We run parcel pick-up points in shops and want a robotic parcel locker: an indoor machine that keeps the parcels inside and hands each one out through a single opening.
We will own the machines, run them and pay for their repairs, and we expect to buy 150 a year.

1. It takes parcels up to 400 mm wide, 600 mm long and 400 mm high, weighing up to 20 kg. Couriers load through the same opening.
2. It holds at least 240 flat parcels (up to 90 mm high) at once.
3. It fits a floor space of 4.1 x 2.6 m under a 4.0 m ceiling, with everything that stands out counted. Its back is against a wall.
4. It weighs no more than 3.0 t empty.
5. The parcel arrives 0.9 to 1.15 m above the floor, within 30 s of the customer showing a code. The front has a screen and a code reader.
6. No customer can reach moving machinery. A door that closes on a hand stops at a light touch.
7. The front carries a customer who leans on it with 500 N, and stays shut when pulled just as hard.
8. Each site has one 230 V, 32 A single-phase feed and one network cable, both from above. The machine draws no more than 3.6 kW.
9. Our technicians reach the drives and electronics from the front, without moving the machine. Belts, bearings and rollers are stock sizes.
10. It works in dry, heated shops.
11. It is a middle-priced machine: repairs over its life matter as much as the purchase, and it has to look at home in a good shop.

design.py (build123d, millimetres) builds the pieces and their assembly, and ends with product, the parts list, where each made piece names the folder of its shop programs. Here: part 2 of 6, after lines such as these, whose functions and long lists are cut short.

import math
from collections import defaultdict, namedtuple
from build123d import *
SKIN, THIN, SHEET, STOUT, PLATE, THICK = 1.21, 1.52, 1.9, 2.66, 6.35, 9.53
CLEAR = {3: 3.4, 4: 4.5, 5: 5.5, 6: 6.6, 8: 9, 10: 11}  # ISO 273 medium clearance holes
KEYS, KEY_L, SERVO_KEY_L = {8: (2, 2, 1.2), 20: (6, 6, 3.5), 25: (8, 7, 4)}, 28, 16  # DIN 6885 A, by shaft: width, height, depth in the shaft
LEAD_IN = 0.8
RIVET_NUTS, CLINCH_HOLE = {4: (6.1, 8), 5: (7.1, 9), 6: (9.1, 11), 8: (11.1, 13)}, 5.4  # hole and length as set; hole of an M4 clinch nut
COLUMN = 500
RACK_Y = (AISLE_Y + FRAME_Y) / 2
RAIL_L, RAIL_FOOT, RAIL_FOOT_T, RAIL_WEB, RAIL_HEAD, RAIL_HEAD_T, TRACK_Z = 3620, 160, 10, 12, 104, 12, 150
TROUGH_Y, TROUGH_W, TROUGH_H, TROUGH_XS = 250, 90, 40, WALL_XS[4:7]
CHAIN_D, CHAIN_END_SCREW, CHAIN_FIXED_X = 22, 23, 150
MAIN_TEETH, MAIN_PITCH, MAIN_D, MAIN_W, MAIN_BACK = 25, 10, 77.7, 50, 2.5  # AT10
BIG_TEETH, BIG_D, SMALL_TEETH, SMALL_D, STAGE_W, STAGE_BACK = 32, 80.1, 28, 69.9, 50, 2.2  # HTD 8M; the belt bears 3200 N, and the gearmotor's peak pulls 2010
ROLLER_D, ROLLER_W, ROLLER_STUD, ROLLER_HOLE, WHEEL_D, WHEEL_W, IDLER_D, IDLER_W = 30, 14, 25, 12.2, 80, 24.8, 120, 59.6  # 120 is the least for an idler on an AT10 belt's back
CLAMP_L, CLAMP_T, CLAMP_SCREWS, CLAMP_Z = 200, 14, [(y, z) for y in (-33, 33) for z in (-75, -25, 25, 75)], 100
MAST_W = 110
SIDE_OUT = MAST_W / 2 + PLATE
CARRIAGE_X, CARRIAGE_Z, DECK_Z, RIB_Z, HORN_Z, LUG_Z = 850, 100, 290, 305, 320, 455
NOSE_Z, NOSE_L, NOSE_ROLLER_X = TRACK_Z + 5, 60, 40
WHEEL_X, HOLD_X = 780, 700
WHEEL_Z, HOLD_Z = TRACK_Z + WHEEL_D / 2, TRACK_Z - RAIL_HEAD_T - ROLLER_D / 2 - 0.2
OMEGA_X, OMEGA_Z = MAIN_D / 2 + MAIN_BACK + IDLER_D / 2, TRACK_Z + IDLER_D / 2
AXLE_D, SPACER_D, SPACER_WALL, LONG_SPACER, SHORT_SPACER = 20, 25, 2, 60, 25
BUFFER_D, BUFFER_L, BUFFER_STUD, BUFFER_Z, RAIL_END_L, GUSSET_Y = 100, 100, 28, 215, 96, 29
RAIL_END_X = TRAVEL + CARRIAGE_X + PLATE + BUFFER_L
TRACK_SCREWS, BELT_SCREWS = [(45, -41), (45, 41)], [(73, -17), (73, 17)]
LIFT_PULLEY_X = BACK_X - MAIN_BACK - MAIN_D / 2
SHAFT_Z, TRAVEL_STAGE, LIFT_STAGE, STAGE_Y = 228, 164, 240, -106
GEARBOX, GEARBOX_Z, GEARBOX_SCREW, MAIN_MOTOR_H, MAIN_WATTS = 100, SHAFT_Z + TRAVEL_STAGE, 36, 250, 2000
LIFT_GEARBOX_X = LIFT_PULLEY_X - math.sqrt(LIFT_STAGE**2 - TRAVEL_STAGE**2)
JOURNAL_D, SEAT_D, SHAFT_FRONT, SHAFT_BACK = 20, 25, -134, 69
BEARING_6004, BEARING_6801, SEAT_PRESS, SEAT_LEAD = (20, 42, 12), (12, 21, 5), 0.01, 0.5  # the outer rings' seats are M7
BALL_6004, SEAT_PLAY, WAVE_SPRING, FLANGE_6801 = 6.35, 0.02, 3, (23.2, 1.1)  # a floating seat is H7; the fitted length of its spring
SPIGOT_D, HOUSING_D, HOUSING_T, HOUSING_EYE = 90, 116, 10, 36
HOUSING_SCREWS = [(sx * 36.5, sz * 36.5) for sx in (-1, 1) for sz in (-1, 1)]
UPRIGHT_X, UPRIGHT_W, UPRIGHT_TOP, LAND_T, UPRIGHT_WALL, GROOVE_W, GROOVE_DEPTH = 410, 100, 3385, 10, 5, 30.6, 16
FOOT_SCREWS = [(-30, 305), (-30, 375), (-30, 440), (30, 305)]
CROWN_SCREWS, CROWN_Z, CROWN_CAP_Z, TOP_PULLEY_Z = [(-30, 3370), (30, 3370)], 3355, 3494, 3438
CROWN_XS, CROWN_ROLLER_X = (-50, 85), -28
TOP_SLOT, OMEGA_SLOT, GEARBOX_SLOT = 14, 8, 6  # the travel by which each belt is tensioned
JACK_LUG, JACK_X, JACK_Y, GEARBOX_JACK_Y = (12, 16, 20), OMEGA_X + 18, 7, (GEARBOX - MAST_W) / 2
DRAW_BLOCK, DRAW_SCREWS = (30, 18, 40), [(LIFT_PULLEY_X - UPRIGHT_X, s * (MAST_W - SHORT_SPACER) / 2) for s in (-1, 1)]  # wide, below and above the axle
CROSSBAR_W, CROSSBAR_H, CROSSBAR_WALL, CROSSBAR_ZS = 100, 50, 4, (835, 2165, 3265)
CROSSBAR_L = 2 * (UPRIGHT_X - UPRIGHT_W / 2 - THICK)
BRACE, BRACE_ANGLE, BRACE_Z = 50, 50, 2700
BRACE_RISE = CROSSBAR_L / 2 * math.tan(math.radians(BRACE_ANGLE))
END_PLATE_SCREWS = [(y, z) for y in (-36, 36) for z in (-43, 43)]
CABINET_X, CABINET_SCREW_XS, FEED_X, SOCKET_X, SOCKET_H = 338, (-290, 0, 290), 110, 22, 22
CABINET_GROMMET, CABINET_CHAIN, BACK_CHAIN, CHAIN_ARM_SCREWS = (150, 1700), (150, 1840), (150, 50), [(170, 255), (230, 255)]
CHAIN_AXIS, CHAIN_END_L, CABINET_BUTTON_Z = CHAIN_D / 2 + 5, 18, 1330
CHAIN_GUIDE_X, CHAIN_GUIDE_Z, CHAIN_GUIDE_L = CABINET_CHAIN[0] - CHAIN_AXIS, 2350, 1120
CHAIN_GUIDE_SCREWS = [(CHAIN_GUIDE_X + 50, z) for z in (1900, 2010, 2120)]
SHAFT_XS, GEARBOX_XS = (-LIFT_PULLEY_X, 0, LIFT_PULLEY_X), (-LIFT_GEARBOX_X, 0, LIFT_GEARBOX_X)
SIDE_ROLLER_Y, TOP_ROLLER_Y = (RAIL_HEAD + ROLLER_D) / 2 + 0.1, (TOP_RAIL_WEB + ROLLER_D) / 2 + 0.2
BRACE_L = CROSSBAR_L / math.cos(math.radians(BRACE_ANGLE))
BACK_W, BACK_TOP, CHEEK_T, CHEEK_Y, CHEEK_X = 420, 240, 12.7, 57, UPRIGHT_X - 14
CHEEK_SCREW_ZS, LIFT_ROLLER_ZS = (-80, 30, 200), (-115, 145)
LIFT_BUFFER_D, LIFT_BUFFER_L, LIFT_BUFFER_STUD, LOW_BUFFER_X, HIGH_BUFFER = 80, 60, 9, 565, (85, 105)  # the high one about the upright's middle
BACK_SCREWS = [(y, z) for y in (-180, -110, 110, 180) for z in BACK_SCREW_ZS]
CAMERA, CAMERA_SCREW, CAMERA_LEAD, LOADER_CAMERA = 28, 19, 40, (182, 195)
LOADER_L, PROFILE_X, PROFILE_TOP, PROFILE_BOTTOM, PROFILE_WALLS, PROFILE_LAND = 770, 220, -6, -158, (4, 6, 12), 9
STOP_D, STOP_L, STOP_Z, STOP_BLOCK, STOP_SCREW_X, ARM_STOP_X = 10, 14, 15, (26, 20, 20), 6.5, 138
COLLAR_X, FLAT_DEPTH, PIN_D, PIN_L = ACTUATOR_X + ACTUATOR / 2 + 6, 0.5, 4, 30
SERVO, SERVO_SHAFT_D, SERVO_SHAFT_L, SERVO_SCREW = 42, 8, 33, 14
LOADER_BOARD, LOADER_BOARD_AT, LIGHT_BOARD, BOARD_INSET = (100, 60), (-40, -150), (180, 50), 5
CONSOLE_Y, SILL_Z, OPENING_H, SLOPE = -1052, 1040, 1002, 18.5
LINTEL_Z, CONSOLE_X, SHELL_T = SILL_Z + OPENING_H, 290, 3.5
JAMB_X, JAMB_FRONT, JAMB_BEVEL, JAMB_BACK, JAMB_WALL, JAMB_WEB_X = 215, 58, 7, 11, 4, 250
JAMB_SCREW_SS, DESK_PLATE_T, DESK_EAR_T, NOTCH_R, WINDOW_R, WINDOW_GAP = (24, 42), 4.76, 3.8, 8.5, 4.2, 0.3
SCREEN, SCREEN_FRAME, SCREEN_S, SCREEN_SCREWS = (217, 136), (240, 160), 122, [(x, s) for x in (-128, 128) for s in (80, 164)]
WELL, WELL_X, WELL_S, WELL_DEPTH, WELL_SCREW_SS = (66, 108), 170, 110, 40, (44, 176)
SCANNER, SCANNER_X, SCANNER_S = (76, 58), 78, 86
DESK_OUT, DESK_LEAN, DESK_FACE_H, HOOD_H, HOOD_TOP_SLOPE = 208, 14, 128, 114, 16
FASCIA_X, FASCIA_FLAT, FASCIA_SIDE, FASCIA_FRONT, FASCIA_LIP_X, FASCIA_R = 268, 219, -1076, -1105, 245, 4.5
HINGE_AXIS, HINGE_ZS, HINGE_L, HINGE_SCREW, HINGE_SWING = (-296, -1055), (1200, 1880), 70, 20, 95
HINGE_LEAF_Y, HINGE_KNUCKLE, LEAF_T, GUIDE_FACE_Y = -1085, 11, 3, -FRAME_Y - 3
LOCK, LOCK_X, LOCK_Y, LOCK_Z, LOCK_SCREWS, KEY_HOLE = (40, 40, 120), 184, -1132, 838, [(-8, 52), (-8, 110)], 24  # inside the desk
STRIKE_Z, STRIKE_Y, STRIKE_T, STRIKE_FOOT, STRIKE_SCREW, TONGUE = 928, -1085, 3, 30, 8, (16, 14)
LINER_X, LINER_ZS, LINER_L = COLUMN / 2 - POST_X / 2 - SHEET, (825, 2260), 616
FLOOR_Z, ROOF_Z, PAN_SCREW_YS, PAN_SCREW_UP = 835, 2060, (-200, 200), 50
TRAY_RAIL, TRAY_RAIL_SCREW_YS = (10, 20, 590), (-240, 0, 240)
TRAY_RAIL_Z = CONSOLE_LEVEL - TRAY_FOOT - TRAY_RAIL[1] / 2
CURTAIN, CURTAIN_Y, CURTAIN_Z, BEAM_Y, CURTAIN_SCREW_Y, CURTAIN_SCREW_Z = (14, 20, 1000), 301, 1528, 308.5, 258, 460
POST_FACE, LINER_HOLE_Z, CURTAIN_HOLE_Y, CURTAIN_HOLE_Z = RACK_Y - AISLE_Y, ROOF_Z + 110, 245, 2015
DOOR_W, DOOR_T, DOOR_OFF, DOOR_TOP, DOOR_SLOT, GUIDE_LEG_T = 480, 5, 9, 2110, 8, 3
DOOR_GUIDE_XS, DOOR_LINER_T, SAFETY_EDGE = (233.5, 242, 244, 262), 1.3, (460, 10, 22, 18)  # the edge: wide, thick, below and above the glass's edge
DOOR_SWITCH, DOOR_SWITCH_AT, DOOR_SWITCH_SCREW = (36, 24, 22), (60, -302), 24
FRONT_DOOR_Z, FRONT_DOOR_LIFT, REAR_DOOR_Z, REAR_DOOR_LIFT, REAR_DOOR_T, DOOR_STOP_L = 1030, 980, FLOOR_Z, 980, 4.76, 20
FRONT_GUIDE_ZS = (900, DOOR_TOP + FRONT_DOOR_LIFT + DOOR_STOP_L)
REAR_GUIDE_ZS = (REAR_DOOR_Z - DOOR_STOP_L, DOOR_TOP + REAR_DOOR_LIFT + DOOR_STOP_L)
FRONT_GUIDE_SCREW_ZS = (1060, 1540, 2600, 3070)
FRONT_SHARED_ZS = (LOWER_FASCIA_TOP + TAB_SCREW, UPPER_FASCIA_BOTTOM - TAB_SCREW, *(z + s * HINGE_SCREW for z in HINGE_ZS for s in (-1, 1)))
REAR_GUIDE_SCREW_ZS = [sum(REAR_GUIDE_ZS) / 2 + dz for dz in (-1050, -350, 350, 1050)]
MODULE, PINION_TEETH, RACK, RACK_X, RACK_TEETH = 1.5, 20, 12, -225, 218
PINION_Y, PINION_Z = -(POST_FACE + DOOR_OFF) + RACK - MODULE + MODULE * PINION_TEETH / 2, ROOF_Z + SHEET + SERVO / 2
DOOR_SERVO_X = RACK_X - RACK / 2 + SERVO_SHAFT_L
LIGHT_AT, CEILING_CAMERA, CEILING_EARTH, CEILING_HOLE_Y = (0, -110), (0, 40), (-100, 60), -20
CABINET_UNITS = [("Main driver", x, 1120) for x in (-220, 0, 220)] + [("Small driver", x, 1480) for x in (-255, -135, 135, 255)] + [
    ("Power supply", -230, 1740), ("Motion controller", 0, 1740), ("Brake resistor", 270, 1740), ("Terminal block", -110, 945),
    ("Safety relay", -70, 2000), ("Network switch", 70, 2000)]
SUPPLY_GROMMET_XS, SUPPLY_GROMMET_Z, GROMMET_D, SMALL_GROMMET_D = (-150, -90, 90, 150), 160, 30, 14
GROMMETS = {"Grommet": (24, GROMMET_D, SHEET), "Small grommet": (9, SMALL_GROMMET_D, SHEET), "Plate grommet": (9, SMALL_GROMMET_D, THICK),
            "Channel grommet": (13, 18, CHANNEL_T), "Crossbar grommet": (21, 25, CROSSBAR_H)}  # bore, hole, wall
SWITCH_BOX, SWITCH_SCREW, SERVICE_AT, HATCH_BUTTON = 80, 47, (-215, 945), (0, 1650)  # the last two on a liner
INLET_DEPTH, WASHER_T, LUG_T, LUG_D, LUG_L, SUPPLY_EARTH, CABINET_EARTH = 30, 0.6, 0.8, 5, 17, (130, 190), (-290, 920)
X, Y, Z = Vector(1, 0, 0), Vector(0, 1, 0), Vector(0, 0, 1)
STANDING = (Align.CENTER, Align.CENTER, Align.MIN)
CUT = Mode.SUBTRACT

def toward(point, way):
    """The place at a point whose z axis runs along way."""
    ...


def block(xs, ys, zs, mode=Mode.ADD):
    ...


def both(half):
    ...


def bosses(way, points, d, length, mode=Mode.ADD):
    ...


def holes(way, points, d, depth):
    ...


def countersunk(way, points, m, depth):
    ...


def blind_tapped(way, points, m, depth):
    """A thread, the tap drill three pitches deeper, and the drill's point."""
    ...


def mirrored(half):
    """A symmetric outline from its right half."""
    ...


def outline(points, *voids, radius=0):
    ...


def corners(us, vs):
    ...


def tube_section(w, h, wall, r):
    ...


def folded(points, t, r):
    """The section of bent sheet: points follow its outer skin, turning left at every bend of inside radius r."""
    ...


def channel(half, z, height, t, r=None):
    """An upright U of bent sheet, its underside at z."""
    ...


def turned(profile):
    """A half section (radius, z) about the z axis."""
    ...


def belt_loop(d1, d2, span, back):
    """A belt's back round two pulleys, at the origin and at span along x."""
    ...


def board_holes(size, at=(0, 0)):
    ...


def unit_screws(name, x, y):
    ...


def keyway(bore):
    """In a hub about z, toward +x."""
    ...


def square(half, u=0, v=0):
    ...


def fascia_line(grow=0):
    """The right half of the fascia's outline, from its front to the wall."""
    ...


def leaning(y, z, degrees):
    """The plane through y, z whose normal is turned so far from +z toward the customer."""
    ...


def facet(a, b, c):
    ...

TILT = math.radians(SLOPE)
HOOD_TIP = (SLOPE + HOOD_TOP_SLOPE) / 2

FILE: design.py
DESK_TOP = leaning(0, 0, SLOPE)
DESK_FRONT = leaning(-DESK_OUT, -DESK_OUT * math.tan(TILT), 90 + DESK_LEAN)
DESK_FOOT = DESK_FRONT.from_local_coords((0, -DESK_FACE_H))
FLANK = Plane(origin=(CONSOLE_X, 0, 0), z_dir=(1, -math.tan(math.radians(1.2)), 0))
DESK_FACETS = [DESK_TOP, DESK_FRONT, leaning(DESK_FOOT.Y, DESK_FOOT.Z, 168)]
DESK_SIDES = [FLANK, facet((289, -58, -20), (213, -208, -70), (203, -177, -194)), facet((290, 0, -112), (219, -150, -190), (223, -53, -222))]
HOOD_OUT = DESK_OUT / math.cos(TILT)
HOOD_UNDER = leaning(0, 0, 180 - SLOPE + HOOD_TIP)
HOOD_FACETS = [HOOD_UNDER, leaning(-HOOD_OUT, 0, 90), leaning(-HOOD_OUT, HOOD_H + 4, HOOD_TIP - HOOD_TOP_SLOPE)]
HOOD_SIDES = [FLANK, facet((289, -61, 0), (209, -HOOD_OUT, HOOD_H), (213, -HOOD_OUT, 4)), facet((290, -35, 90), (272, -35, HOOD_H + 9), (213, -HOOD_OUT, HOOD_H + 3))]
HOOD_WALL, HOOD_LEVEL = leaning(0, 0, HOOD_TIP - 90), leaning(0, 0, HOOD_TIP)
DESK_PLACE, HOOD_PLACE = Pos(0, CONSOLE_Y, SILL_Z), Pos(0, CONSOLE_Y, LINTEL_Z) * Rot(-HOOD_TIP, 0, 0)


def moulding(facets, sides, inset=0.0, back=0.0):
    """A faceted body with round edges; inset gives the room inside it, which is the forming tool."""
    with BuildPart() as part:
        block(both(400), (-300, back), both(300))
        for plane in [*facets, *sides, *[Plane(origin=(-s.origin.X, s.origin.Y, s.origin.Z), z_dir=(-s.z_dir.X, s.z_dir.Y, s.z_dir.Z)) for s in sides]]:
            split(bisect_by=plane.offset(-inset), keep=Keep.BOTTOM)
        fillet([e for e in part.edges() if e.center().Y < back - 0.01], 8 - inset)
    return part.part


def fascia_notch():
    """The room that the fascia and the door guides take, as (x, y) about the console's back."""
    return mirrored([*[(x, y - CONSOLE_Y) for x, y in fascia_line(2)], (FASCIA_X + 2, 20)])


def door_notch():
    return corners(both(FASCIA_X - 2), (-JAMB_BACK - 2, 20))


def jamb_screws(side):
    """On the desk's top (side 1) or the hood's underside (side -1), in that plane."""
    return [(x, -side * s) for x in both(JAMB_WEB_X) for s in JAMB_SCREW_SS]


def desk_windows():
    """Plane, middle and size of the screen's, the well's and the scanner's window."""
    return [(DESK_TOP, (0, -SCREEN_S), SCREEN), (DESK_TOP, (WELL_X, -WELL_S), WELL), (DESK_FRONT, (SCANNER_X, -SCANNER_S), SCANNER)]


def make_desk():
    with BuildPart() as part:
        add(moulding(DESK_FACETS, DESK_SIDES))
        add(moulding(DESK_FACETS, DESK_SIDES, SHELL_T, 1), mode=CUT)
        extrude(Plane.XY.offset(-60) * outline(fascia_notch(), radius=NOTCH_R), 200, dir=-Z, mode=CUT)
        extrude(DESK_TOP.offset(5) * outline(door_notch(), radius=NOTCH_R / 2), 20, dir=-DESK_TOP.z_dir, mode=CUT)
        for plane, middle, size in desk_windows():
            with BuildSketch(plane.offset(1)), Locations(middle):
                RectangleRounded(size[0] + 2 * WINDOW_GAP, size[1] + 2 * WINDOW_GAP, WINDOW_R)
            extrude(amount=-SHELL_T - 2, mode=CUT)
        holes(-DESK_TOP.z_dir, [DESK_TOP.from_local_coords(p) for p in jamb_screws(1)], CLEAR[5], SHELL_T + 1)
        under = DESK_FACETS[2]  # the way for the guard lock's key
        holes(-under.z_dir, [under.intersect(Axis((LOCK_X, LOCK_Y - CONSOLE_Y, 0), Z))], KEY_HOLE, SHELL_T + 1)
    return part.part


def make_hood():
    with BuildPart() as part:
        add(moulding(HOOD_FACETS, HOOD_SIDES))
        add(moulding(HOOD_FACETS, HOOD_SIDES, SHELL_T, 1), mode=CUT)
        split(bisect_by=HOOD_WALL, keep=Keep.BOTTOM)
        extrude(HOOD_LEVEL.offset(70) * outline(fascia_notch(), radius=NOTCH_R), 100, dir=HOOD_LEVEL.z_dir, mode=CUT)
        extrude(HOOD_UNDER.offset(5) * outline([(x, -y) for x, y in reversed(door_notch())], radius=NOTCH_R / 2), 20, dir=-HOOD_UNDER.z_dir, mode=CUT)
        holes(-HOOD_UNDER.z_dir, [HOOD_UNDER.from_local_coords(p) for p in jamb_screws(-1)], CLEAR[5], SHELL_T + 1)
    return part.part


def make_desk_plate():
    """Bonded under the desk's top: it joins the jambs, and carries the screen and the well"""
    with BuildPart() as part:
        extrude(outline(mirrored([(190, -210), (272, -60), (272, -JAMB_BACK - 3)]), radius=4), DESK_PLATE_T, dir=-Z)
        block(both(SCREEN_FRAME[0] / 2 + 1), [-SCREEN_S + v for v in both(SCREEN_FRAME[1] / 2 + 1)], (0, -DESK_PLATE_T), CUT)
        block([WELL_X + u for u in both(WELL[0] / 2 + 1)], [-WELL_S + v for v in both(WELL[1] / 2 + 1)], (0, -DESK_PLATE_T), CUT)
        holes(-Z, jamb_screws(1), CLEAR[5], DESK_PLATE_T)
        holes(-Z, [(x, -s) for x, s in SCREEN_SCREWS] + [(WELL_X, -s) for s in WELL_SCREW_SS], 4, DESK_PLATE_T)
    return part.part


def make_hood_plate():
    """Bonded on the hood's floor: it joins the jambs"""
    with BuildPart() as part:
        extrude(outline(mirrored([(272, JAMB_BACK + 3), (272, 60), (225, 150)]), radius=4), DESK_PLATE_T, dir=-Z)
        holes(-Z, jamb_screws(-1), CLEAR[5], DESK_PLATE_T)
    return part.part


def make_well():
    """The pocket beside the screen."""
    flange = -SHELL_T - DESK_PLATE_T
    with BuildPart() as part:
        with BuildSketch():
            RectangleRounded(*WELL, 4)
        extrude(amount=-WELL_DEPTH - 2)
        block(both(12), both((WELL_SCREW_SS[1] - WELL_SCREW_SS[0]) / 2 + 7), (flange, flange - DESK_EAR_T))
        with BuildSketch():
            RectangleRounded(WELL[0] - 3, WELL[1] - 3, 3)
        extrude(amount=-WELL_DEPTH, taper=4, mode=CUT)
        holes(-Z, [(0, WELL_S - s, flange) for s in WELL_SCREW_SS], CLEAR[4], DESK_EAR_T)
    return part.part


def make_touchscreen():
    """Its frame, round a panel of 229 x 149, lies under the desk's top; only the stepped cover glass stands in the window."""
    flange = -SHELL_T - DESK_PLATE_T
    with BuildPart() as part:
        with BuildSketch():
            RectangleRounded(*SCREEN, 4)
        extrude(amount=-SHELL_T)
        block(both(SCREEN_FRAME[0] / 2), both(SCREEN_FRAME[1] / 2), (-SHELL_T, -30))
        block(both(SCREEN_SCREWS[-1][0] + 7), both(SCREEN[1] / 2 - 14), (flange, flange - DESK_EAR_T))
        block(both(30), (SCREEN[1] / 2 - 40, SCREEN[1] / 2 - 10), (-30, -42))
        holes(-Z, [(x, SCREEN_S - s, flange) for x, s in SCREEN_SCREWS], CLEAR[4], DESK_EAR_T)
    return part.part


def make_scanner():
    """Its flange is bonded behind the desk's front; a funnel leads to its window."""
    with BuildPart() as part:
        with BuildSketch():
            RectangleRounded(*SCANNER, 4)
        extrude(amount=-48)
        block(both(SCANNER[0] / 2 + 10), both(SCANNER[1] / 2 - 6), (-SHELL_T, -SHELL_T - 3))
        with BuildSketch():
            Rectangle(SCANNER[0] - 10, SCANNER[1] - 10)
        extrude(amount=-26, taper=25, mode=CUT)
    return part.part


def jamb_section():
    """The right jamb about the console's back; a lip at its side hides the door guide."""
    front, wall, web = -JAMB_FRONT, JAMB_WALL, 6
    inside = front + JAMB_BEVEL + wall
    return outline([(JAMB_X, -JAMB_BACK), (JAMB_X, front + JAMB_BEVEL), (CONSOLE_X - 1, front), (CONSOLE_X - 1, 0), (CONSOLE_X - 1 - wall, 0), (CONSOLE_X - 1 - wall, -JAMB_BACK)],
                   corners((JAMB_X + wall, JAMB_WEB_X - web), (inside, -JAMB_BACK - wall)),
                   corners((JAMB_WEB_X + web, CONSOLE_X - 1 - wall), (inside - 3, -JAMB_BACK - wall)), radius=1.5)


def jamb(*drillings):
    """About the opening's middle, with both ends cut to the slope of desk and hood."""
    with BuildPart() as part:
        extrude(jamb_section(), OPENING_H / 2 + 30, both=True)
        for side in (1, -1):
            end = leaning(0, -side * OPENING_H / 2, 90 - side * (90 - SLOPE))
            split(bisect_by=end, keep=Keep.TOP)
            blind_tapped(end.z_dir, [end.from_local_coords(p) for p in jamb_screws(side) if p[0] > 0], 5, 13)
        for way, points, m in drillings:
            holes(way, points, m, JAMB_WALL)
    return part.part


def make_hinge_jamb():
    middle = SILL_Z + OPENING_H / 2
    return jamb((-X, [(CONSOLE_X - 1, HINGE_LEAF_Y - CONSOLE_Y, middle - z - dz) for z in HINGE_ZS for dz in both(HINGE_SCREW)], 4))


def make_lock_jamb():
    return jamb()


def make_fixed_leaf():
    """About the hinge's pin."""
    x, y = -COLUMN / 2 - HINGE_AXIS[0], GUIDE_FACE_Y - HINGE_AXIS[1]
    with BuildPart() as part:
        block((0, x + 5), (y, y - LEAF_T), both(HINGE_L / 2))
        block((-7, 7), (y, y - LEAF_T), both(HINGE_L / 4), CUT)
        bosses(Z, [(0, 0, -HINGE_L / 2), (0, 0, HINGE_L / 4)], HINGE_KNUCKLE, HINGE_L / 4)
        bosses(Z, [(0, 0, -HINGE_L / 2)], 6, HINGE_L)
        holes(-Y, [(x, y, z) for z in both(HINGE_SCREW)], CLEAR[4], LEAF_T)
    return part.part


def make_moving_leaf():
    x, y = 1 - CONSOLE_X - HINGE_AXIS[0], HINGE_LEAF_Y - HINGE_AXIS[1]
    with BuildPart() as part:
        block((x - LEAF_T, x), (-7, y - 9), both(HINGE_L / 2))
        block((x - LEAF_T, x), (0, -7), both(HINGE_L / 4 - 0.1))
        bosses(Z, [(0, 0, 0.1 - HINGE_L / 4)], HINGE_KNUCKLE, HINGE_L / 2 - 0.2)
        holes(Z, [(0, 0, -HINGE_L / 2)], 6.1, HINGE_L)
        holes(-X, [(x, y, z) for z in both(HINGE_SCREW)], CLEAR[4], LEAF_T)
    return part.part


def make_guard_lock():
    """It stands in the desk. A spring shoots its bolt through the strike's tongue; a solenoid draws it, or a key from below"""
    (w, d, h), (width, reach), slot = LOCK, TONGUE, STRIKE_Z + STOUT + STRIKE_T / 2 - LOCK_Z
    with BuildPart() as part:
        Box(w, d, h, align=STANDING)
        block(both(width / 2 + 4), (d / 2 - reach, d / 2), (slot - STRIKE_T, slot + STRIKE_T), CUT)
        bosses(-Z, [(0, 0, 0)], 18, 2)
        block(both(1.2), both(5), (-2, 20), CUT)
        holes(X, [(-w / 2, y, z) for y, z in LOCK_SCREWS], CLEAR[4], w)
    return part.part


def make_lock_bracket():
    """Welded under the desk plate, it carries the guard lock, about whose foot it stands"""
    half, low = LOCK[1] / 2, LOCK_SCREWS[0][1] - 10
    under = lambda y: (y, SILL_Z - LOCK_Z + (LOCK_Y + y - CONSOLE_Y) * math.tan(TILT) - (SHELL_T + DESK_PLATE_T) / math.cos(TILT))
    with BuildPart() as part:
        extrude(Plane.YZ * outline([(-half, low), (half, low), (half, LOCK[2]), under(3 * half), under(-half)]), DESK_PLATE_T, dir=X)
        holes(X, [(0, y, z) for y, z in LOCK_SCREWS], 4, DESK_PLATE_T)
    return part.part


def make_lock_strike():
    """About its foot's middle."""
    width, reach = TONGUE
    tip = LOCK_Y + LOCK[1] / 2 - reach - STRIKE_Y
    with BuildPart() as part:
        block(both(STRIKE_FOOT / 2), both(STRIKE_FOOT / 2), (0, STRIKE_T))
        block(both(width / 2), (0, tip), (0, STRIKE_T))
        block(both(width / 2 - 4), (tip + 4, tip + reach - 3), (0, STRIKE_T), CUT)
        holes(Z, [(x, 0) for x in both(STRIKE_SCREW)], CLEAR[4], STRIKE_T)
    return part.part


def make_strike_bracket():
    """From the right liner, under the door and over the lower fascia, into the desk"""
    (y, z), inside = SERVICE_AT, LOCK_X - STRIKE_FOOT / 2
    with BuildPart() as part:
        extrude(Plane.XZ.offset(-y) * folded([(inside, STRIKE_Z), (LINER_X, STRIKE_Z), (LINER_X, z + 12)], STOUT, STOUT), SWITCH_SCREW + 12, both=True)
        block((inside, inside + STRIKE_FOOT), (y, RACK_Y + STRIKE_Y - STRIKE_FOOT / 2), (STRIKE_Z, STRIKE_Z + STOUT))
        holes(-X, [(LINER_X, y + dy, z) for dy in both(SWITCH_SCREW)], CLEAR[4], STOUT)
        holes(Z, [(LOCK_X + x, RACK_Y + STRIKE_Y, STRIKE_Z) for x in both(STRIKE_SCREW)], CLINCH_HOLE, STOUT)
    return part.part


# ---------------------------------------------------------------- inner console and doors

CURTAIN_SCREWS = [(y, CURTAIN_Z + z) for y in both(CURTAIN_SCREW_Y) for z in both(CURTAIN_SCREW_Z)]
LINER_SWITCHES = [HATCH_BUTTON, *[(y, SERVICE_AT[1]) for y in both(SERVICE_AT[0])]]
LINER_NUTS = [*[(y, z + PAN_SCREW_UP) for y in PAN_SCREW_YS for z in (FLOOR_Z, ROOF_Z)], *[(y, TRAY_RAIL_Z) for y in TRAY_RAIL_SCREW_YS],
              *CURTAIN_SCREWS, *[(y + dy, z) for y, z in LINER_SWITCHES for dy in both(SWITCH_SCREW)]]
LINER_GROMMETS = {"Grommet": [(0, LINER_HOLE_Z)], "Small grommet": [(y, CURTAIN_HOLE_Z) for y in both(CURTAIN_HOLE_Y)]}


def make_liner():
    """The console's side wall, welded to its posts; a switch box stands over a plain hole, and its gland takes the cable."""
    with BuildPart() as part:
        block((LINER_X, LINER_X + SHEET), both(LINER_L / 2), LINER_ZS)
        holes(X, [(LINER_X, y, z) for y, z in LINER_NUTS], CLINCH_HOLE, SHEET)
        for name, points in LINER_GROMMETS.items():
            holes(X, [(LINER_X, y, z) for y, z in points], GROMMETS[name][1], SHEET)
        holes(X, [(LINER_X, y, z) for y, z in LINER_SWITCHES], SMALL_GROMMET_D, SHEET)
    return part.part


def pan(z, length):
    """A floor between the liners, with its corners cut away for the door racks."""
    height = PAN_SCREW_UP + 12
    with BuildPart() as part:
        extrude(Plane.XZ * channel(LINER_X, z, height, SHEET), length / 2, both=True)
        for sx, sy in square(1):
            block((sx * (-RACK_X - RACK - 2), sx * LINER_X), (sy * (PAN_SCREW_YS[1] + 40), sy * length), (z, z + height), CUT)
        holes(X, [(-LINER_X, y, z + PAN_SCREW_UP) for y in PAN_SCREW_YS], CLEAR[4], 2 * LINER_X)
    return part.part


def make_console_floor():
    return pan(FLOOR_Z, 2 * POST_FACE + 10)


def door_servo_screws(s):
    return square(SERVO_SCREW, s * (DOOR_SERVO_X + SERVO / 2), s * PINION_Y)


def door_switch_screws(s):
    return [(s * DOOR_SWITCH_AT[0] + x, s * DOOR_SWITCH_AT[1]) for x in both(DOOR_SWITCH_SCREW)]


def make_console_ceiling():
    """Carries both door drives and door switches above, and the light and the camera below."""
    with BuildPart() as part:
        add(pan(ROOF_Z, 2 * POST_FACE + 10))
        holes(Z, [(x, y, ROOF_Z) for s in (-1, 1) for x, y in door_servo_screws(s)], CLEAR[4], SHEET)
        holes(Z, [(x, y, ROOF_Z) for s in (-1, 1) for x, y in door_switch_screws(s)], CLINCH_HOLE, SHEET)
        holes(Z, [(x, y, ROOF_Z) for x, y in board_holes(LIGHT_BOARD, LIGHT_AT)], 4.2, SHEET)
        holes(Z, [(CEILING_CAMERA[0] + x, CEILING_CAMERA[1], ROOF_Z) for x in both(CAMERA_SCREW)], CLINCH_HOLE, SHEET)
        holes(Z, [(0, CEILING_HOLE_Y, ROOF_Z)], GROMMET_D, SHEET)
        holes(Z, [(*CEILING_EARTH, ROOF_Z)], CLEAR[5], SHEET)
    return part.part


def make_tray_rail():
    w, h, length = TRAY_RAIL
    with BuildPart() as part:
        block((LINER_X - w, LINER_X), both(length / 2), (TRAY_RAIL_Z - h / 2, TRAY_RAIL_Z + h / 2))
        countersunk(X, [(LINER_X - w, y, TRAY_RAIL_Z) for y in TRAY_RAIL_SCREW_YS], 4, w)
    return part.part


def make_light_curtain():
    """About its middle height; its window runs from end to end along the edge next to the door."""
    t, w, length = CURTAIN
    with BuildPart() as part:
        block((LINER_X - t, LINER_X), (CURTAIN_Y - w / 2, CURTAIN_Y + w / 2), both(length / 2))
        block((LINER_X - t, LINER_X - t + 1), (BEAM_Y - 1.5, BEAM_Y + 1.5), both(length / 2 - 2), CUT)
        for z in both(CURTAIN_SCREW_Z):
            block((LINER_X - 3, LINER_X), (CURTAIN_SCREW_Y - 8, CURTAIN_Y), (z - 8, z + 8))
        holes(-X, [(LINER_X, CURTAIN_SCREW_Y, z) for z in both(CURTAIN_SCREW_Z)], CLEAR[4], 3)
    return part.part


def make_door_switch():
    with BuildPart() as part:
        Box(*DOOR_SWITCH, align=STANDING)
        block(both(DOOR_SWITCH_SCREW + 6), both(8), (0, 3))
        holes(Z, [(x, 0) for x in both(DOOR_SWITCH_SCREW)], CLEAR[4], 3)
    return part.part


def make_door_tag():
    """Bonded to a door, it stands 4 before the door switch while that door is shut."""
    with BuildPart() as part:
        block(both(DOOR_SWITCH[0] / 2), (0, 6), (2, DOOR_SWITCH[2]))
    return part.part


def make_safety_edge():
    """A hollow rubber strip on a carrier that takes the glass; it switches at 25 N and gives 12 more."""
    width, t, below, above = SAFETY_EDGE
    with BuildPart() as part:
        block(both(width / 2), both(t / 2), (-below, above))
        fillet(part.edges().filter_by(Axis.X).group_by(Axis.Z)[0], t / 2 - 1)
        block(both(width / 2), both(DOOR_T / 2), (0, above), CUT)
        block(both(width / 2), both(t / 2 - 2), (4 - below, -5), CUT)
    return part.part


def make_door_liner(length):
    """In the right guide's slot, about the door's middle plane."""
    lip, root, *_ = DOOR_GUIDE_XS
    with BuildPart() as part:
        block((lip, root), both(DOOR_SLOT / 2), both(length / 2))
        block((lip, root - DOOR_LINER_T), both(DOOR_SLOT / 2 - DOOR_LINER_T), both(length / 2), CUT)
    return part.part


def door_guide_section():
    """The right guide, on a post's face at y = 0."""
    lip, root, back, leg = DOOR_GUIDE_XS
    near = (DOOR_SLOT - DOOR_T) / 2 - DOOR_OFF
    return outline([(lip, 0), (lip, near), (root, near), (root, near - DOOR_SLOT), (lip, near - DOOR_SLOT), (lip, near - DOOR_SLOT - 2), (back, near - DOOR_SLOT - 2),
                    (back, -GUIDE_LEG_T), (leg, -GUIDE_LEG_T), (leg, 0)], corners((lip + 3, back - 3), (near + 2.5, -2.5)))


def door_guide(zs, sunk, plain=()):
    with BuildPart() as part:
        extrude(Plane.XY.offset(zs[0]) * door_guide_section(), zs[1] - zs[0], dir=Z)
        countersunk(Y, [(COLUMN / 2, -GUIDE_LEG_T, z) for z in sunk], 4, GUIDE_LEG_T)
        if plain:
            holes(Y, [(COLUMN / 2, -GUIDE_LEG_T, z) for z in plain], CLEAR[4], GUIDE_LEG_T)
    return part.part


def make_right_door_guide():
    return door_guide(FRONT_GUIDE_ZS, FRONT_GUIDE_SCREW_ZS, FRONT_SHARED_ZS)


def make_left_door_guide():
    with BuildPart() as part:
        add(mirror(make_right_door_guide(), Plane.YZ, mode=Mode.PRIVATE))
    return part.part


def make_rear_door_guide():
    return door_guide(REAR_GUIDE_ZS, REAR_GUIDE_SCREW_ZS)


def make_door_stop():
    with BuildPart() as part:
        Box(DOOR_GUIDE_XS[1] - DOOR_GUIDE_XS[0], DOOR_SLOT, DOOR_STOP_L, align=STANDING)
    return part.part


def make_customer_door():
    with BuildPart() as part:
        block(both(DOOR_W / 2), (0, -DOOR_T), (FRONT_DOOR_Z, DOOR_TOP))
        chamfer(part.edges().filter_by(Axis.X), 0.8)
    return part.part


def make_rear_door():
    with BuildPart() as part:
        block(both(DOOR_W / 2), (0, -REAR_DOOR_T), (REAR_DOOR_Z, DOOR_TOP))
    return part.part


def make_long_rack():
    """Module 1.5, 20 degrees; its back is at y = 0, and the gap that the pinion stands in at z = 0."""
    step, flank = math.pi * MODULE, math.tan(math.radians(20))
    tip, root = step / 4 - MODULE * flank - 0.05, step / 4 + 1.25 * MODULE * flank - 0.05
    middles = [(4.5 - k) * step for k in range(RACK_TEETH)]
    line = [p for z in middles for p in ((RACK - 2.25 * MODULE, z + root), (RACK, z + tip), (RACK, z - tip), (RACK - 2.25 * MODULE, z - root))]
    with BuildPart() as part:
        extrude(Plane.YZ * outline([(0, line[0][1]), (0, line[-1][1]), *reversed(line)]), RACK / 2, both=True)
    return part.part


def make_pinion():
    """Involute teeth; a key drives it, and the set screw in the hub, toward -z, holds it on the shaft."""
    pitch_r = MODULE * PINION_TEETH / 2
    base_r, root_r = pitch_r * math.cos(math.radians(20)), pitch_r - 1.25 * MODULE
    involute = lambda r: math.tan(a := math.acos(min(base_r / r, 1))) - a
    flank = [(r, math.pi / 2 / PINION_TEETH - 0.003 + involute(pitch_r) - involute(r)) for r in (root_r, base_r, pitch_r - 0.4, pitch_r, pitch_r + 0.7, pitch_r + MODULE)]
    tooth = [(r, -a) for r, a in flank] + flank[::-1]
    with BuildPart() as part:
        extrude(outline([(r * math.cos(a + k * math.tau / PINION_TEETH), r * math.sin(a + k * math.tau / PINION_TEETH)) for k in range(PINION_TEETH) for r, a in tooth]), RACK / 2, both=True)
        bosses(-Z, [(0, 0, -RACK / 2)], 22, 10)
        holes(-Z, [(0, 0, RACK / 2)], SERVO_SHAFT_D, RACK + 10)
        keyway(SERVO_SHAFT_D)
        holes(Y, [(0, 0, -RACK / 2 - 5)], 4, 12)
    return part.part

# ---------------------------------------------------------------- mast

def carriage_side(lugs):
    """Its top edge is one of the carriage's two ribs, and rises to the uprights and, in front, to the gearboxes."""
    strap, horn = UPRIGHT_X - 18, UPRIGHT_X + UPRIGHT_W / 2 + 10
    inner = LIFT_GEARBOX_X - GEARBOX / 2 - 4 if lugs else strap - 40
    top = [(CARRIAGE_X, CARRIAGE_Z), (CARRIAGE_X, RIB_Z), (horn + 70, RIB_Z), (horn, HORN_Z), (strap, HORN_Z), (strap, LUG_Z), (inner, LUG_Z), (inner, RIB_Z)]
    middle = [(GEARBOX / 2 + 4, RIB_Z), (GEARBOX / 2 + 4, LUG_Z)] if lugs else []
    with BuildPart() as part:
        with BuildSketch(Plane.XZ) as sketch:
            Polygon(*mirrored(top + middle), align=None)
            fillet([v for v in sketch.vertices() if abs(v.X) < CARRIAGE_X], 8)
            with Locations(*[(x, SHAFT_Z) for x in SHAFT_XS]):
                Circle(SPIGOT_D / 2 + 0.1, mode=CUT)
            with Locations(*[(x, OMEGA_Z) for x in both(OMEGA_X + OMEGA_SLOT / 2 - 1)]):
                SlotOverall(CLEAR[10] + OMEGA_SLOT, CLEAR[10], mode=CUT)
            if lugs:
                with Locations(*[(x, GEARBOX_Z) for x in GEARBOX_XS]):
                    Circle(20, mode=CUT)
                    with Locations(*square(GEARBOX_SCREW)):
                        SlotOverall(CLEAR[8] + GEARBOX_SLOT, CLEAR[8], rotation=90, mode=CUT)
        extrude(amount=PLATE, dir=Y)
        holes(Y, [(x + dx, 0, SHAFT_Z + dz) for x in SHAFT_XS for dx, dz in HOUSING_SCREWS], 6, PLATE)
        holes(Y, [(x, 0, WHEEL_Z) for x in both(WHEEL_X)], CLEAR[10], PLATE)
        holes(Y, [(x, 0, HOLD_Z) for x in both(HOLD_X)], ROLLER_HOLE, PLATE)
        holes(Y, [(s * (UPRIGHT_X + x), 0, z) for s in (-1, 1) for x, z in FOOT_SCREWS], CLEAR[8], PLATE)
        if not lugs:
            holes(Y, [(x, 0, z) for x, z in CHAIN_ARM_SCREWS], 6, PLATE)
    return part.part


def make_carriage_front():
    return carriage_side(True)


def make_carriage_back():
    return carriage_side(False)


def make_carriage_deck():
    with BuildPart() as part:
        with BuildSketch(Plane.XY.offset(DECK_Z)):
            Rectangle(2 * CARRIAGE_X, MAST_W)
            with Locations(*[(s * LIFT_PULLEY_X + x, 0) for s in (-1, 1) for x in both(MAIN_D / 2 + 1)]):
                RectangleRounded(24, MAIN_W + 12, 5, mode=CUT)
        extrude(amount=-THICK)
        holes(-Z, [(x, GEARBOX_JACK_Y, DECK_Z) for x in GEARBOX_XS] + [(x, 0, DECK_Z) for x in both(LOW_BUFFER_X)], 10, THICK)
    return part.part


def make_carriage_nose():
    """Closes an end of the carriage, meets the buffer, and carries two side rollers."""
    half = RAIL_HEAD / 2 + ROLLER_D + 3
    with BuildPart() as part:
        extrude(Plane.XZ * folded([(0, RIB_Z), (0, NOSE_Z), (NOSE_L, NOSE_Z)], PLATE, 8), half, both=True)
        holes(Z, [(NOSE_ROLLER_X, y, NOSE_Z) for y in both(SIDE_ROLLER_Y)], ROLLER_HOLE, PLATE)
    return part.part


def make_jack_lug():
    """Welded to a carriage plate at y = 0; its screw pushes an omega idler in to tension the travel belt"""
    t, out, high = JACK_LUG
    with BuildPart() as part:
        block((0, t), (0, out), both(high / 2))
        holes(X, [(0, JACK_Y, 0)], 8, t)
    return part.part


def make_chain_guide():
    """The right one, about its middle height: it stands on the cabinet's back and steadies the fixed leg of a lift's chain. Upside down it is the left one"""
    x, foot, far = CHAIN_GUIDE_X - SHEET, CROSSBAR_W / 2 + SHEET, BACK_CHAIN[0] + CHAIN_END_SCREW + 12
    with BuildPart() as part:
        extrude(folded([(x + 30, far), (x, far), (x, foot), (x + 64, foot)], SHEET, SHEET), CHAIN_GUIDE_L / 2, both=True)
        for s in (-1, 1):
            holes(Y, [(u, foot, s * (z - CHAIN_GUIDE_Z)) for u, z in CHAIN_GUIDE_SCREWS], CLEAR[4], SHEET)
            holes(X, [(x, BACK_CHAIN[0] + y, s * (CABINET_CHAIN[1] - CHAIN_GUIDE_Z)) for y in both(CHAIN_END_SCREW)], CLINCH_HOLE, SHEET)
    return part.part


def make_chain_arm():
    """Takes the moving end of the aisle's energy chain"""
    (x0, z), (x1, _) = CHAIN_ARM_SCREWS
    with BuildPart() as part:
        extrude(Plane.YZ.offset(x0 - 15) * folded([(SIDE_OUT, z + 15), (SIDE_OUT, z - 30), (TROUGH_Y + 35, z - 30)], STOUT, STOUT), x1 - x0 + 30, dir=X)
        holes(Y, [(x, SIDE_OUT, z) for x, z in CHAIN_ARM_SCREWS], CLEAR[6], STOUT)
        holes(Z, [((x0 + x1) / 2, TROUGH_Y + y, z - 30) for y in both(CHAIN_END_SCREW)], CLINCH_HOLE, STOUT)
    return part.part


def make_chain_end():
    """The end bracket and strain relief of an energy chain."""
    with BuildPart() as part:
        block(both(18), both(CHAIN_END_SCREW + 6), (0, 4))
        block(both(18), both(CHAIN_D / 2 + 5), (0, CHAIN_D + 10))
        holes(X, [(-18, 0, CHAIN_D / 2 + 5)], CHAIN_D + 1, 36)
        holes(Z, [(0, y, 0) for y in both(CHAIN_END_SCREW)], CLEAR[4], 4)
    return part.part


def shaft_profile(steps):
    """Half section of a shaft from (diameter, z0, z1) steps, with a lead-in at both ends."""
    line = [p for d, z0, z1 in steps for p in ((d / 2, z0), (d / 2, z1))]
    (r0, z0), (r1, z1) = line[0], line[-1]
    return [(0, z0), (r0 - LEAD_IN, z0), (r0, z0 + LEAD_IN), *line[1:-1], (r1, z1 - LEAD_IN), (r1 - LEAD_IN, z1), (0, z1)]


AXLE_PROFILE, AXLE_THREAD = shaft_profile([(AXLE_D - 0.04, -MAST_W / 2, MAST_W / 2)]), 18
MAIN_SHAFT_PROFILE = shaft_profile([(JOURNAL_D, SHAFT_FRONT, -MAST_W / 2), (SEAT_D, -MAST_W / 2, MAST_W / 2), (JOURNAL_D, MAST_W / 2, SHAFT_BACK)])
KEYWAYS = [(0, SEAT_D), (STAGE_Y, JOURNAL_D)]


def make_axle():
    with BuildPart() as part:
        revolve(turned(AXLE_PROFILE), Axis.Z)
        for s in (-1, 1):
            blind_tapped(-Z * s, [(0, 0, s * MAST_W / 2)], 10, AXLE_THREAD)
    return part.part


def ring(inside, outside, length):
    with BuildPart() as part:
        with BuildSketch():
            Circle(outside / 2)
            Circle(inside / 2, mode=CUT)
        extrude(amount=length)
    return part.part


def make_long_spacer():
    return ring(SPACER_D - 2 * SPACER_WALL, SPACER_D, LONG_SPACER)


def make_short_spacer():
    return ring(SPACER_D - 2 * SPACER_WALL, SPACER_D, SHORT_SPACER)


def make_draw_block():
    """A top axle hangs in two of these, each on a screw through the crown cap; up is -y"""
    w, below, above = DRAW_BLOCK
    with BuildPart() as part:
        block(both(w / 2), (-above, below), (0, SHORT_SPACER))
        holes(Z, [(0, 0, 0)], AXLE_D + 0.5, SHORT_SPACER)
        holes(Y, [(0, -above, SHORT_SPACER / 2)], 8, above)
    return part.part


def make_main_shaft():
    """Its shoulders stand between two 6004 bearings; one key for the long belt's pulley, one for the short belt's."""
    with BuildPart() as part:
        revolve(turned(MAIN_SHAFT_PROFILE), Axis.Z)
        for z, d in KEYWAYS:
            with Locations((0, 0, z)):
                add(make_key(d), mode=CUT)
    return part.part


def make_key(d, length=KEY_L):
    """In its seat on the +x side of a shaft of that diameter about z."""
    w, h, depth = KEYS[d]
    with BuildPart() as part:
        with BuildSketch(Plane.YZ.offset(d / 2 - depth)):
            SlotOverall(length, w, rotation=90)
        extrude(amount=h)
    return part.part


# Each housing's seat for a 6004 bearing, the seat's depth, and the flange's thickness.
HOUSINGS = {"Bearing housing": (BEARING_6004[1] - SEAT_PRESS, BEARING_6004[2], HOUSING_T),
            "Floating housing": (BEARING_6004[1] + SEAT_PLAY, BEARING_6004[2] + WAVE_SPRING, HOUSING_T + WAVE_SPRING)}


def housing(name):
    """Its spigot's end is at z = 0."""
    seat, depth, flange = HOUSINGS[name]
    r, length = seat / 2, PLATE + flange
    with BuildPart() as part:
        revolve(turned([(r + SEAT_LEAD, 0), (SPIGOT_D / 2 - LEAD_IN, 0), (SPIGOT_D / 2, LEAD_IN), (SPIGOT_D / 2, PLATE), (HOUSING_D / 2, PLATE), (HOUSING_D / 2, length),
                        (HOUSING_EYE / 2, length), (HOUSING_EYE / 2, depth), (r, depth), (r, SEAT_LEAD)]), Axis.Z)
        holes(-Z, [(x, y, length) for x, y in HOUSING_SCREWS], CLEAR[6], flange)
    return part.part


def make_bearing_housing():
    return housing("Bearing housing")


def make_floating_housing():
    """Its bearing slides against a wave spring, which takes up 1 mm either way in the welded carriage's width."""
    return housing("Floating housing")


def make_wave_spring():
    """At its fitted length; its waves are left off"""
    return ring(HOUSING_EYE - 1, BEARING_6004[1] - 0.4, WAVE_SPRING)


def race(inside, outside, width, corner):
    with BuildPart() as part:
        add(ring(inside, outside, width))
        chamfer(part.edges().filter_by(GeomType.CIRCLE), corner)
    return part.part


def make_ring_6004_inner():
    return race(BEARING_6004[0], 27, BEARING_6004[2], 0.4)


def make_ring_6004_outer():
    return race(27.2, BEARING_6004[1], BEARING_6004[2], 0.4)


def ball_path(play):
    """The room that a 6004's balls run through."""
    return Pos(0, 0, BEARING_6004[2] / 2) * Torus(sum(BEARING_6004[:2]) / 4, BALL_6004 / 2 + play, mode=Mode.PRIVATE)


def make_floating_inner():
    """With its balls, which are drawn as one ring"""
    with BuildPart() as part:
        add([make_ring_6004_inner(), ball_path(0)])
    return part.part


def make_floating_outer():
    with BuildPart() as part:
        add(make_ring_6004_outer())
        add(ball_path(0.05), mode=CUT)
    return part.part


def make_ring_6801_inner():
    return race(BEARING_6801[0], 14.9, BEARING_6801[2], 0.2)


def make_ring_6801_outer():
    with BuildPart() as part:
        add(race(15.1, BEARING_6801[1], BEARING_6801[2], 0.2))
        add(ring(BEARING_6801[1] - 1, *FLANGE_6801))
    return part.part


def pulley(teeth, d, belt_w, bore, tooth_depth, flange_t, hub=None, keyed=False, set_screw=0, pinned=False):
    """A flanged timing pulley about z; the keyway lies toward +x, the set screw or cross pin toward +y."""
    face = belt_w + 2
    with BuildPart() as part:
        with BuildSketch():
            Circle(d / 2)
            with PolarLocations(d / 2, teeth, start_angle=90):
                Rectangle(2 * tooth_depth, 0.5 * math.pi * d / teeth, mode=CUT)
        extrude(amount=face / 2, both=True)
        bosses(Z, [(0, 0, face / 2), (0, 0, -face / 2 - flange_t)], d + 3.4 * flange_t, flange_t)
        if hub:
            bosses(Z, [(0, 0, -hub[1] / 2)], *hub)
        holes(Z, [(0, 0, -50)], bore, 100)
        if keyed:
            keyway(bore)
        if set_screw:
            holes(Y, [(0, 0, 0)], set_screw, d)
        if pinned:
            holes(Y, [(0, -d / 2, 0)], PIN_D, d)
    return part.part


def make_main_pulley():
    return pulley(MAIN_TEETH, MAIN_D, MAIN_W, SEAT_D, 2.5, 2, keyed=True, set_screw=6)


def make_top_pulley():
    return pulley(MAIN_TEETH, MAIN_D, MAIN_W, AXLE_D, 2.5, 2, hub=(SPACER_D + 2, IDLER_W))


def make_big_stage_pulley():
    return pulley(BIG_TEETH, BIG_D, STAGE_W, JOURNAL_D, 3.2, 2, keyed=True, set_screw=6)


def make_small_stage_pulley():
    return pulley(SMALL_TEETH, SMALL_D, STAGE_W, JOURNAL_D, 3.2, 2, keyed=True, set_screw=6)


def make_omega_idler():
    with BuildPart() as part:
        Cylinder(IDLER_D / 2, MAIN_W + 1)
        Cylinder(IDLER_D / 2 - 8, MAIN_W + 1, mode=CUT)
        Cylinder(IDLER_D / 2 - 8, 10)
        Cylinder(26, MAIN_W + 1)
        Cylinder(SPACER_D / 2 + 1, IDLER_W)
        Cylinder(AXLE_D / 2, IDLER_W, mode=CUT)
    return part.part


def make_wheel():
    with BuildPart() as part:
        Cylinder(WHEEL_D / 2, WHEEL_W - 3)
        fillet(part.edges().filter_by(GeomType.CIRCLE), 2)
        Cylinder(21, WHEEL_W)
        Cylinder(AXLE_D / 2, WHEEL_W, mode=CUT)
    return part.part


def track_roller(m, stud, axial):
    """A stud roller with its seat at z = 0; a combined one has a second, small roller in its face."""
    with BuildPart() as part:
        bosses(Z, [(0, 0, 1)], ROLLER_D, ROLLER_W + axial)
        chamfer(part.edges().filter_by(GeomType.CIRCLE), 0.8)
        bosses(Z, [(0, 0, 0)], 20, 1)
        bosses(-Z, [(0, 0, 0)], m, stud)
        if axial:
            bosses(X, [(-7, 0, CHEEK_Y - MAST_W / 2 + GROOVE_DEPTH - 8.1)], 16, 14)
        else:
            with BuildSketch(Plane.XY.offset(ROLLER_W + 1)):
                RegularPolygon(3, 6, major_radius=False)
            extrude(amount=-5, mode=CUT)
    return part.part


def make_track_roller():
    return track_roller(12, ROLLER_STUD, 0)


def make_combined_roller():
    return track_roller(10, 12, 1)


def buffer(d, length, m, stud):
    with BuildPart() as part:
        Cylinder(d / 2, length, align=STANDING)
        fillet(part.edges().sort_by(Axis.Z)[-1], d / 10)
        bosses(-Z, [(0, 0, 0)], m, stud)
    return part.part


def make_travel_buffer():
    return buffer(BUFFER_D, BUFFER_L, 10, BUFFER_STUD)


def make_lift_buffer():
    return buffer(LIFT_BUFFER_D, LIFT_BUFFER_L, 10, LIFT_BUFFER_STUD)


def make_guide_buffer():
    return buffer(STOP_D, STOP_L, 4, 5.5)


def belt(d1, d2, span, width, back):
    """Drawn as a closed back, which slides through the clamps that grip it; its teeth, and the ends that meet in a clamp, are left off"""
    with BuildPart() as part:
        extrude(belt_loop(d1, d2, span, back), width / 2, both=True)
    return part.part


def make_lift_belt():
    return belt(MAIN_D, MAIN_D, TOP_PULLEY_Z - SHAFT_Z, MAIN_W, MAIN_BACK)


def make_lift_stage_belt():
    return belt(SMALL_D, BIG_D, LIFT_STAGE, STAGE_W, STAGE_BACK)


def make_travel_stage_belt():
    return belt(BIG_D, BIG_D, TRAVEL_STAGE, STAGE_W, STAGE_BACK)


def make_travel_belt():
    """One belt, drawn as the run that lies in the rail and the omega that travels along it with the mast"""
    with BuildPart() as part:
        block(both(RAIL_L / 2 - 5), both(MAIN_W / 2), (TRACK_Z - MAIN_BACK, TRACK_Z))
        holes(-Z, [(s * (RAIL_END_X + x), y, TRACK_Z) for s in (-1, 1) for x, y in BELT_SCREWS], 8.2, MAIN_BACK)
    return part.part


def make_travel_belt_omega():
    outer = MAIN_D / 2 + MAIN_BACK
    with BuildPart() as part:
        with BuildSketch(Plane.XZ):
            with Locations((0, SHAFT_Z)):
                Circle(outer)
            Polygon(*corners(both(outer), (OMEGA_Z, SHAFT_Z)), align=None)
            with Locations(*[(x, OMEGA_Z) for x in both(OMEGA_X)]):
                Circle(IDLER_D / 2 + MAIN_BACK)
                Circle(IDLER_D / 2, mode=CUT)
            with Locations((0, SHAFT_Z)):
                Circle(MAIN_D / 2, mode=CUT)
            Polygon(*corners(both(MAIN_D / 2), (TRACK_Z, SHAFT_Z)), align=None, mode=CUT)
            Polygon(*mirrored([(OMEGA_X - 8, TRACK_Z), (OMEGA_X - 8, OMEGA_Z), (outer, OMEGA_Z), (outer, DECK_Z)]), align=None, mode=Mode.INTERSECT)
        extrude(amount=MAIN_W / 2, both=True)
    return part.part


def make_main_gearmotor():
    """Right-angle gearbox, upright servo motor, brake and encoder; the output face is at y = 0."""
    top = GEARBOX / 2 + MAIN_MOTOR_H
    with BuildPart() as part:
        block(both(GEARBOX / 2), (0, GEARBOX), both(GEARBOX / 2))
        with BuildSketch(Plane.XY.offset(GEARBOX / 2)), Locations((0, GEARBOX / 2)):
            Circle(GEARBOX / 2 - 6)
        extrude(amount=20)
        with BuildSketch(Plane.XY.offset(GEARBOX / 2 + 20)) as motor, Locations((0, GEARBOX / 2)):
            Rectangle(GEARBOX, GEARBOX)
            chamfer(motor.vertices(), 10)
        extrude(amount=MAIN_MOTOR_H - 50)
        bosses(Z, [(0, GEARBOX / 2, top - 30)], 84, 30)
        bosses(Z, [(x, GEARBOX / 2, top) for x in both(SOCKET_X)], 24, SOCKET_H)
        holes(Y, [(x, 0, z) for x, z in square(GEARBOX_SCREW)], 8, 18)
        holes(Y, [(0, 0, 0)], JOURNAL_D + 0.1, 60)
    return part.part


def make_main_output():
    with BuildPart() as part:
        bosses(-Y, [(0, 59.9, 0)], JOURNAL_D, 59.9 - SHAFT_FRONT - MAST_W / 2)
        with Locations(toward((0, STAGE_Y + MAST_W / 2, 0), Y)):
            add(make_key(JOURNAL_D))
    return part.part


def upright_section():
    """A box with a roller groove in front and behind; the lift belt returns inside it."""
    x, y, g, floor = UPRIGHT_W / 2, MAST_W / 2, GROOVE_W / 2, MAST_W / 2 - GROOVE_DEPTH
    whole = lambda half: [*half, *[(u, -v) for u, v in reversed(half)]]
    inside = lambda s: s * (g + UPRIGHT_WALL)
    return outline(whole([(x, y), (g, y), (g, floor), (-g, floor), (-g, y), (-x, y)]),
                   whole([(x - UPRIGHT_WALL, y - LAND_T), (inside(1), y - LAND_T), (inside(1), floor - UPRIGHT_WALL), (inside(-1), floor - UPRIGHT_WALL),
                          (inside(-1), y - LAND_T), (LAND_T - x, y - LAND_T)]), radius=0.6)


def make_upright():
    plates = (*CROSSBAR_ZS, BRACE_Z - BRACE_RISE, BRACE_Z + BRACE_RISE)
    with BuildPart() as part:
        extrude(Plane.XY.offset(DECK_Z) * upright_section(), UPRIGHT_TOP - DECK_Z, dir=Z)
        holes(X, [(-UPRIGHT_W / 2, y, z + dz) for z in plates for y, dz in END_PLATE_SCREWS], 8, LAND_T)
        for s in (-1, 1):
            holes(-Y * s, [(x, s * MAST_W / 2, z) for x, z in FOOT_SCREWS + CROWN_SCREWS], 8, LAND_T)
    return part.part


CROSSBAR_CABLE_XS = [FEED_X, *[x + dx for x in GEARBOX_XS for dx in (-SOCKET_X, SOCKET_X)]]


def crossbar(xs, d):
    with BuildPart() as part:
        extrude(Plane.YZ * tube_section(CROSSBAR_W, CROSSBAR_H, CROSSBAR_WALL, 2), CROSSBAR_L / 2, both=True)
        for s in (-1, 1):
            holes(-Y * s, [(x, s * CROSSBAR_W / 2, 0) for x in CABINET_SCREW_XS], RIVET_NUTS[5][0], CROSSBAR_WALL)
        holes(-Z, [(x, 0, CROSSBAR_H / 2) for x in xs], d, CROSSBAR_H)
    return part.part


def make_lower_crossbar():
    return crossbar(CROSSBAR_CABLE_XS, GROMMETS["Crossbar grommet"][1])


def make_upper_crossbar():
    return crossbar([FEED_X], CLEAR[5])


def make_brace():
    with BuildPart() as part:
        extrude(Plane.YZ * tube_section(BRACE, BRACE, CROSSBAR_WALL, 2), BRACE_L / 2 + BRACE, both=True)
        for s in (-1, 1):
            split(bisect_by=Plane(origin=(s * BRACE_L / 2, 0, 0), z_dir=(X * s).rotate(Axis.Y, -BRACE_ANGLE)), keep=Keep.BOTTOM)
        holes(Y, [(0, -BRACE / 2, 0)], CLEAR[5], BRACE)
    return part.part


def make_end_plate():
    with BuildPart() as part:
        with BuildSketch(Plane.YZ):
            RectangleRounded(MAST_W, MAST_W + 4, 6)
        extrude(amount=THICK)
        holes(X, [(0, y, z) for y, z in END_PLATE_SCREWS], CLEAR[8], THICK)
    return part.part


def make_crown_cheek():
    """About the upright's middle; two draw screws raise the top pulley in its slot to tension the lift belt, and carry it."""
    with BuildPart() as part:
        with BuildSketch(Plane.XZ):
            add(outline([(CROWN_XS[0], CROWN_Z), (UPRIGHT_W / 2, CROWN_Z), (CROWN_XS[1], TOP_PULLEY_Z - 20), (CROWN_XS[1], CROWN_CAP_Z + THICK), (CROWN_XS[0], CROWN_CAP_Z + THICK)], radius=4))
            with Locations((LIFT_PULLEY_X - UPRIGHT_X, TOP_PULLEY_Z)):
                SlotOverall(CLEAR[10] + TOP_SLOT, CLEAR[10], rotation=90, mode=CUT)
        extrude(amount=PLATE, dir=Y)
        holes(Y, [(x, 0, z) for x, z in CROWN_SCREWS], CLEAR[8], PLATE)
    return part.part


def make_crown_cap():
    with BuildPart() as part:
        block((CROWN_XS[0] + 5, CROWN_XS[1] - 5), both(MAST_W / 2), (CROWN_CAP_Z, CROWN_CAP_Z + THICK))
        holes(Z, [(CROWN_ROLLER_X, y, CROWN_CAP_Z) for y in both(TOP_ROLLER_Y)], ROLLER_HOLE, THICK)
        holes(Z, [(x, y, CROWN_CAP_Z) for x, y in DRAW_SCREWS], CLEAR[8], THICK)
    return part.part


def make_buffer_lug():
    """Welded to a crown cheek, it holds the buffer that the lift's back plate meets"""
    (x, y), r = HIGH_BUFFER, LIFT_BUFFER_D / 2
    with BuildPart() as part:
        extrude(outline([(-20, SIDE_OUT), (x + r, SIDE_OUT), (x + r, y + r), (x - r, y + r)], radius=2), CHEEK_T / 2, both=True)
        holes(Z, [(x, y, -CHEEK_T / 2)], 10, CHEEK_T)
    return part.part


def cabinet_half(half, depth, t):
    """A U between the two crossbars, which are the cabinet's floor and roof; its web is at y = 0."""
    z0, z1 = CROSSBAR_ZS[:2]
    with BuildPart() as part:
        extrude(Plane.XY.offset(z0 - 20) * channel(half, 0, depth, t), z1 - z0 + 40, dir=Z)
        for s in (-1, 1):
            for z in (z0, z1):
                block((s * (half - 3 * t), s * half), (0, depth), (z - CROSSBAR_H / 2 - 1, z + CROSSBAR_H / 2 + 1), CUT)
        holes(Y, [(x, 0, z) for x in CABINET_SCREW_XS for z in (z0, z1)], CLEAR[5], t)
    return part.part


def make_cabinet_back():
    with BuildPart() as part:
        add(cabinet_half(CABINET_X - 2, CROSSBAR_W - 2, SHEET))
        holes(Y, [(-x, 0, z) for name, *at in CABINET_UNITS for x, z in unit_screws(name, *at)], CLINCH_HOLE, SHEET)
        holes(Y, [(-CABINET_EARTH[0], 0, CABINET_EARTH[1])], CLEAR[5], SHEET)
        holes(Y, [(x, 0, CABINET_GROMMET[1]) for x in both(CABINET_GROMMET[0])], GROMMET_D, SHEET)
        holes(Y, [(s * x, 0, z) for s in (-1, 1) for x, z in CHAIN_GUIDE_SCREWS], CLINCH_HOLE, SHEET)
    return part.part


def make_cabinet_lid():
    with BuildPart() as part:
        add(cabinet_half(CABINET_X, 22, SKIN))
        with BuildSketch(Plane.XZ):
            with Locations((0, CROSSBAR_ZS[0] + 110), (0, CROSSBAR_ZS[1] - 110)), GridLocations(130, 16, 4, 4):
                SlotOverall(100, 6)
        extrude(amount=-SKIN, mode=CUT)
        holes(Y, [(x, 0, CABINET_BUTTON_Z) for x in both(SWITCH_SCREW)], CLINCH_HOLE, SKIN)
        holes(Y, [(0, 0, CABINET_BUTTON_Z)], SMALL_GROMMET_D, SKIN)
    return part.part


# ---------------------------------------------------------------- lift carriage and loader

def make_back_plate():
    """The lift carriage's plate; the loader's side is at x = 0."""
    y, z = LOADER_CAMERA
    with BuildPart() as part:
        with BuildSketch(Plane.YZ), Locations((0, (BACK_TOP + PROFILE_BOTTOM) / 2)):
            RectangleRounded(BACK_W, BACK_TOP - PROFILE_BOTTOM, 10)
        extrude(amount=-THICK)
        countersunk(-X, [(0, y, z) for y in both(CHEEK_Y + CHEEK_T / 2) for z in CHEEK_SCREW_ZS], 6, THICK)
        holes(-X, [(0, y, z) for y, z in BACK_SCREWS] + [(0, y, CLAMP_Z + z) for y, z in CLAMP_SCREWS], CLEAR[6], THICK)
        holes(-X, [(0, side * y + dy, z) for side in (-1, 1) for dy in both(CAMERA_SCREW)], 4, THICK)
        holes(-X, [(0, side * y, z - CAMERA_LEAD) for side in (-1, 1)], SMALL_GROMMET_D, THICK)
        holes(-X, [(0, side * BACK_CHAIN[0] + dy, BACK_CHAIN[1]) for side in (-1, 1) for dy in both(CHAIN_END_SCREW)], 4, THICK)
    return part.part
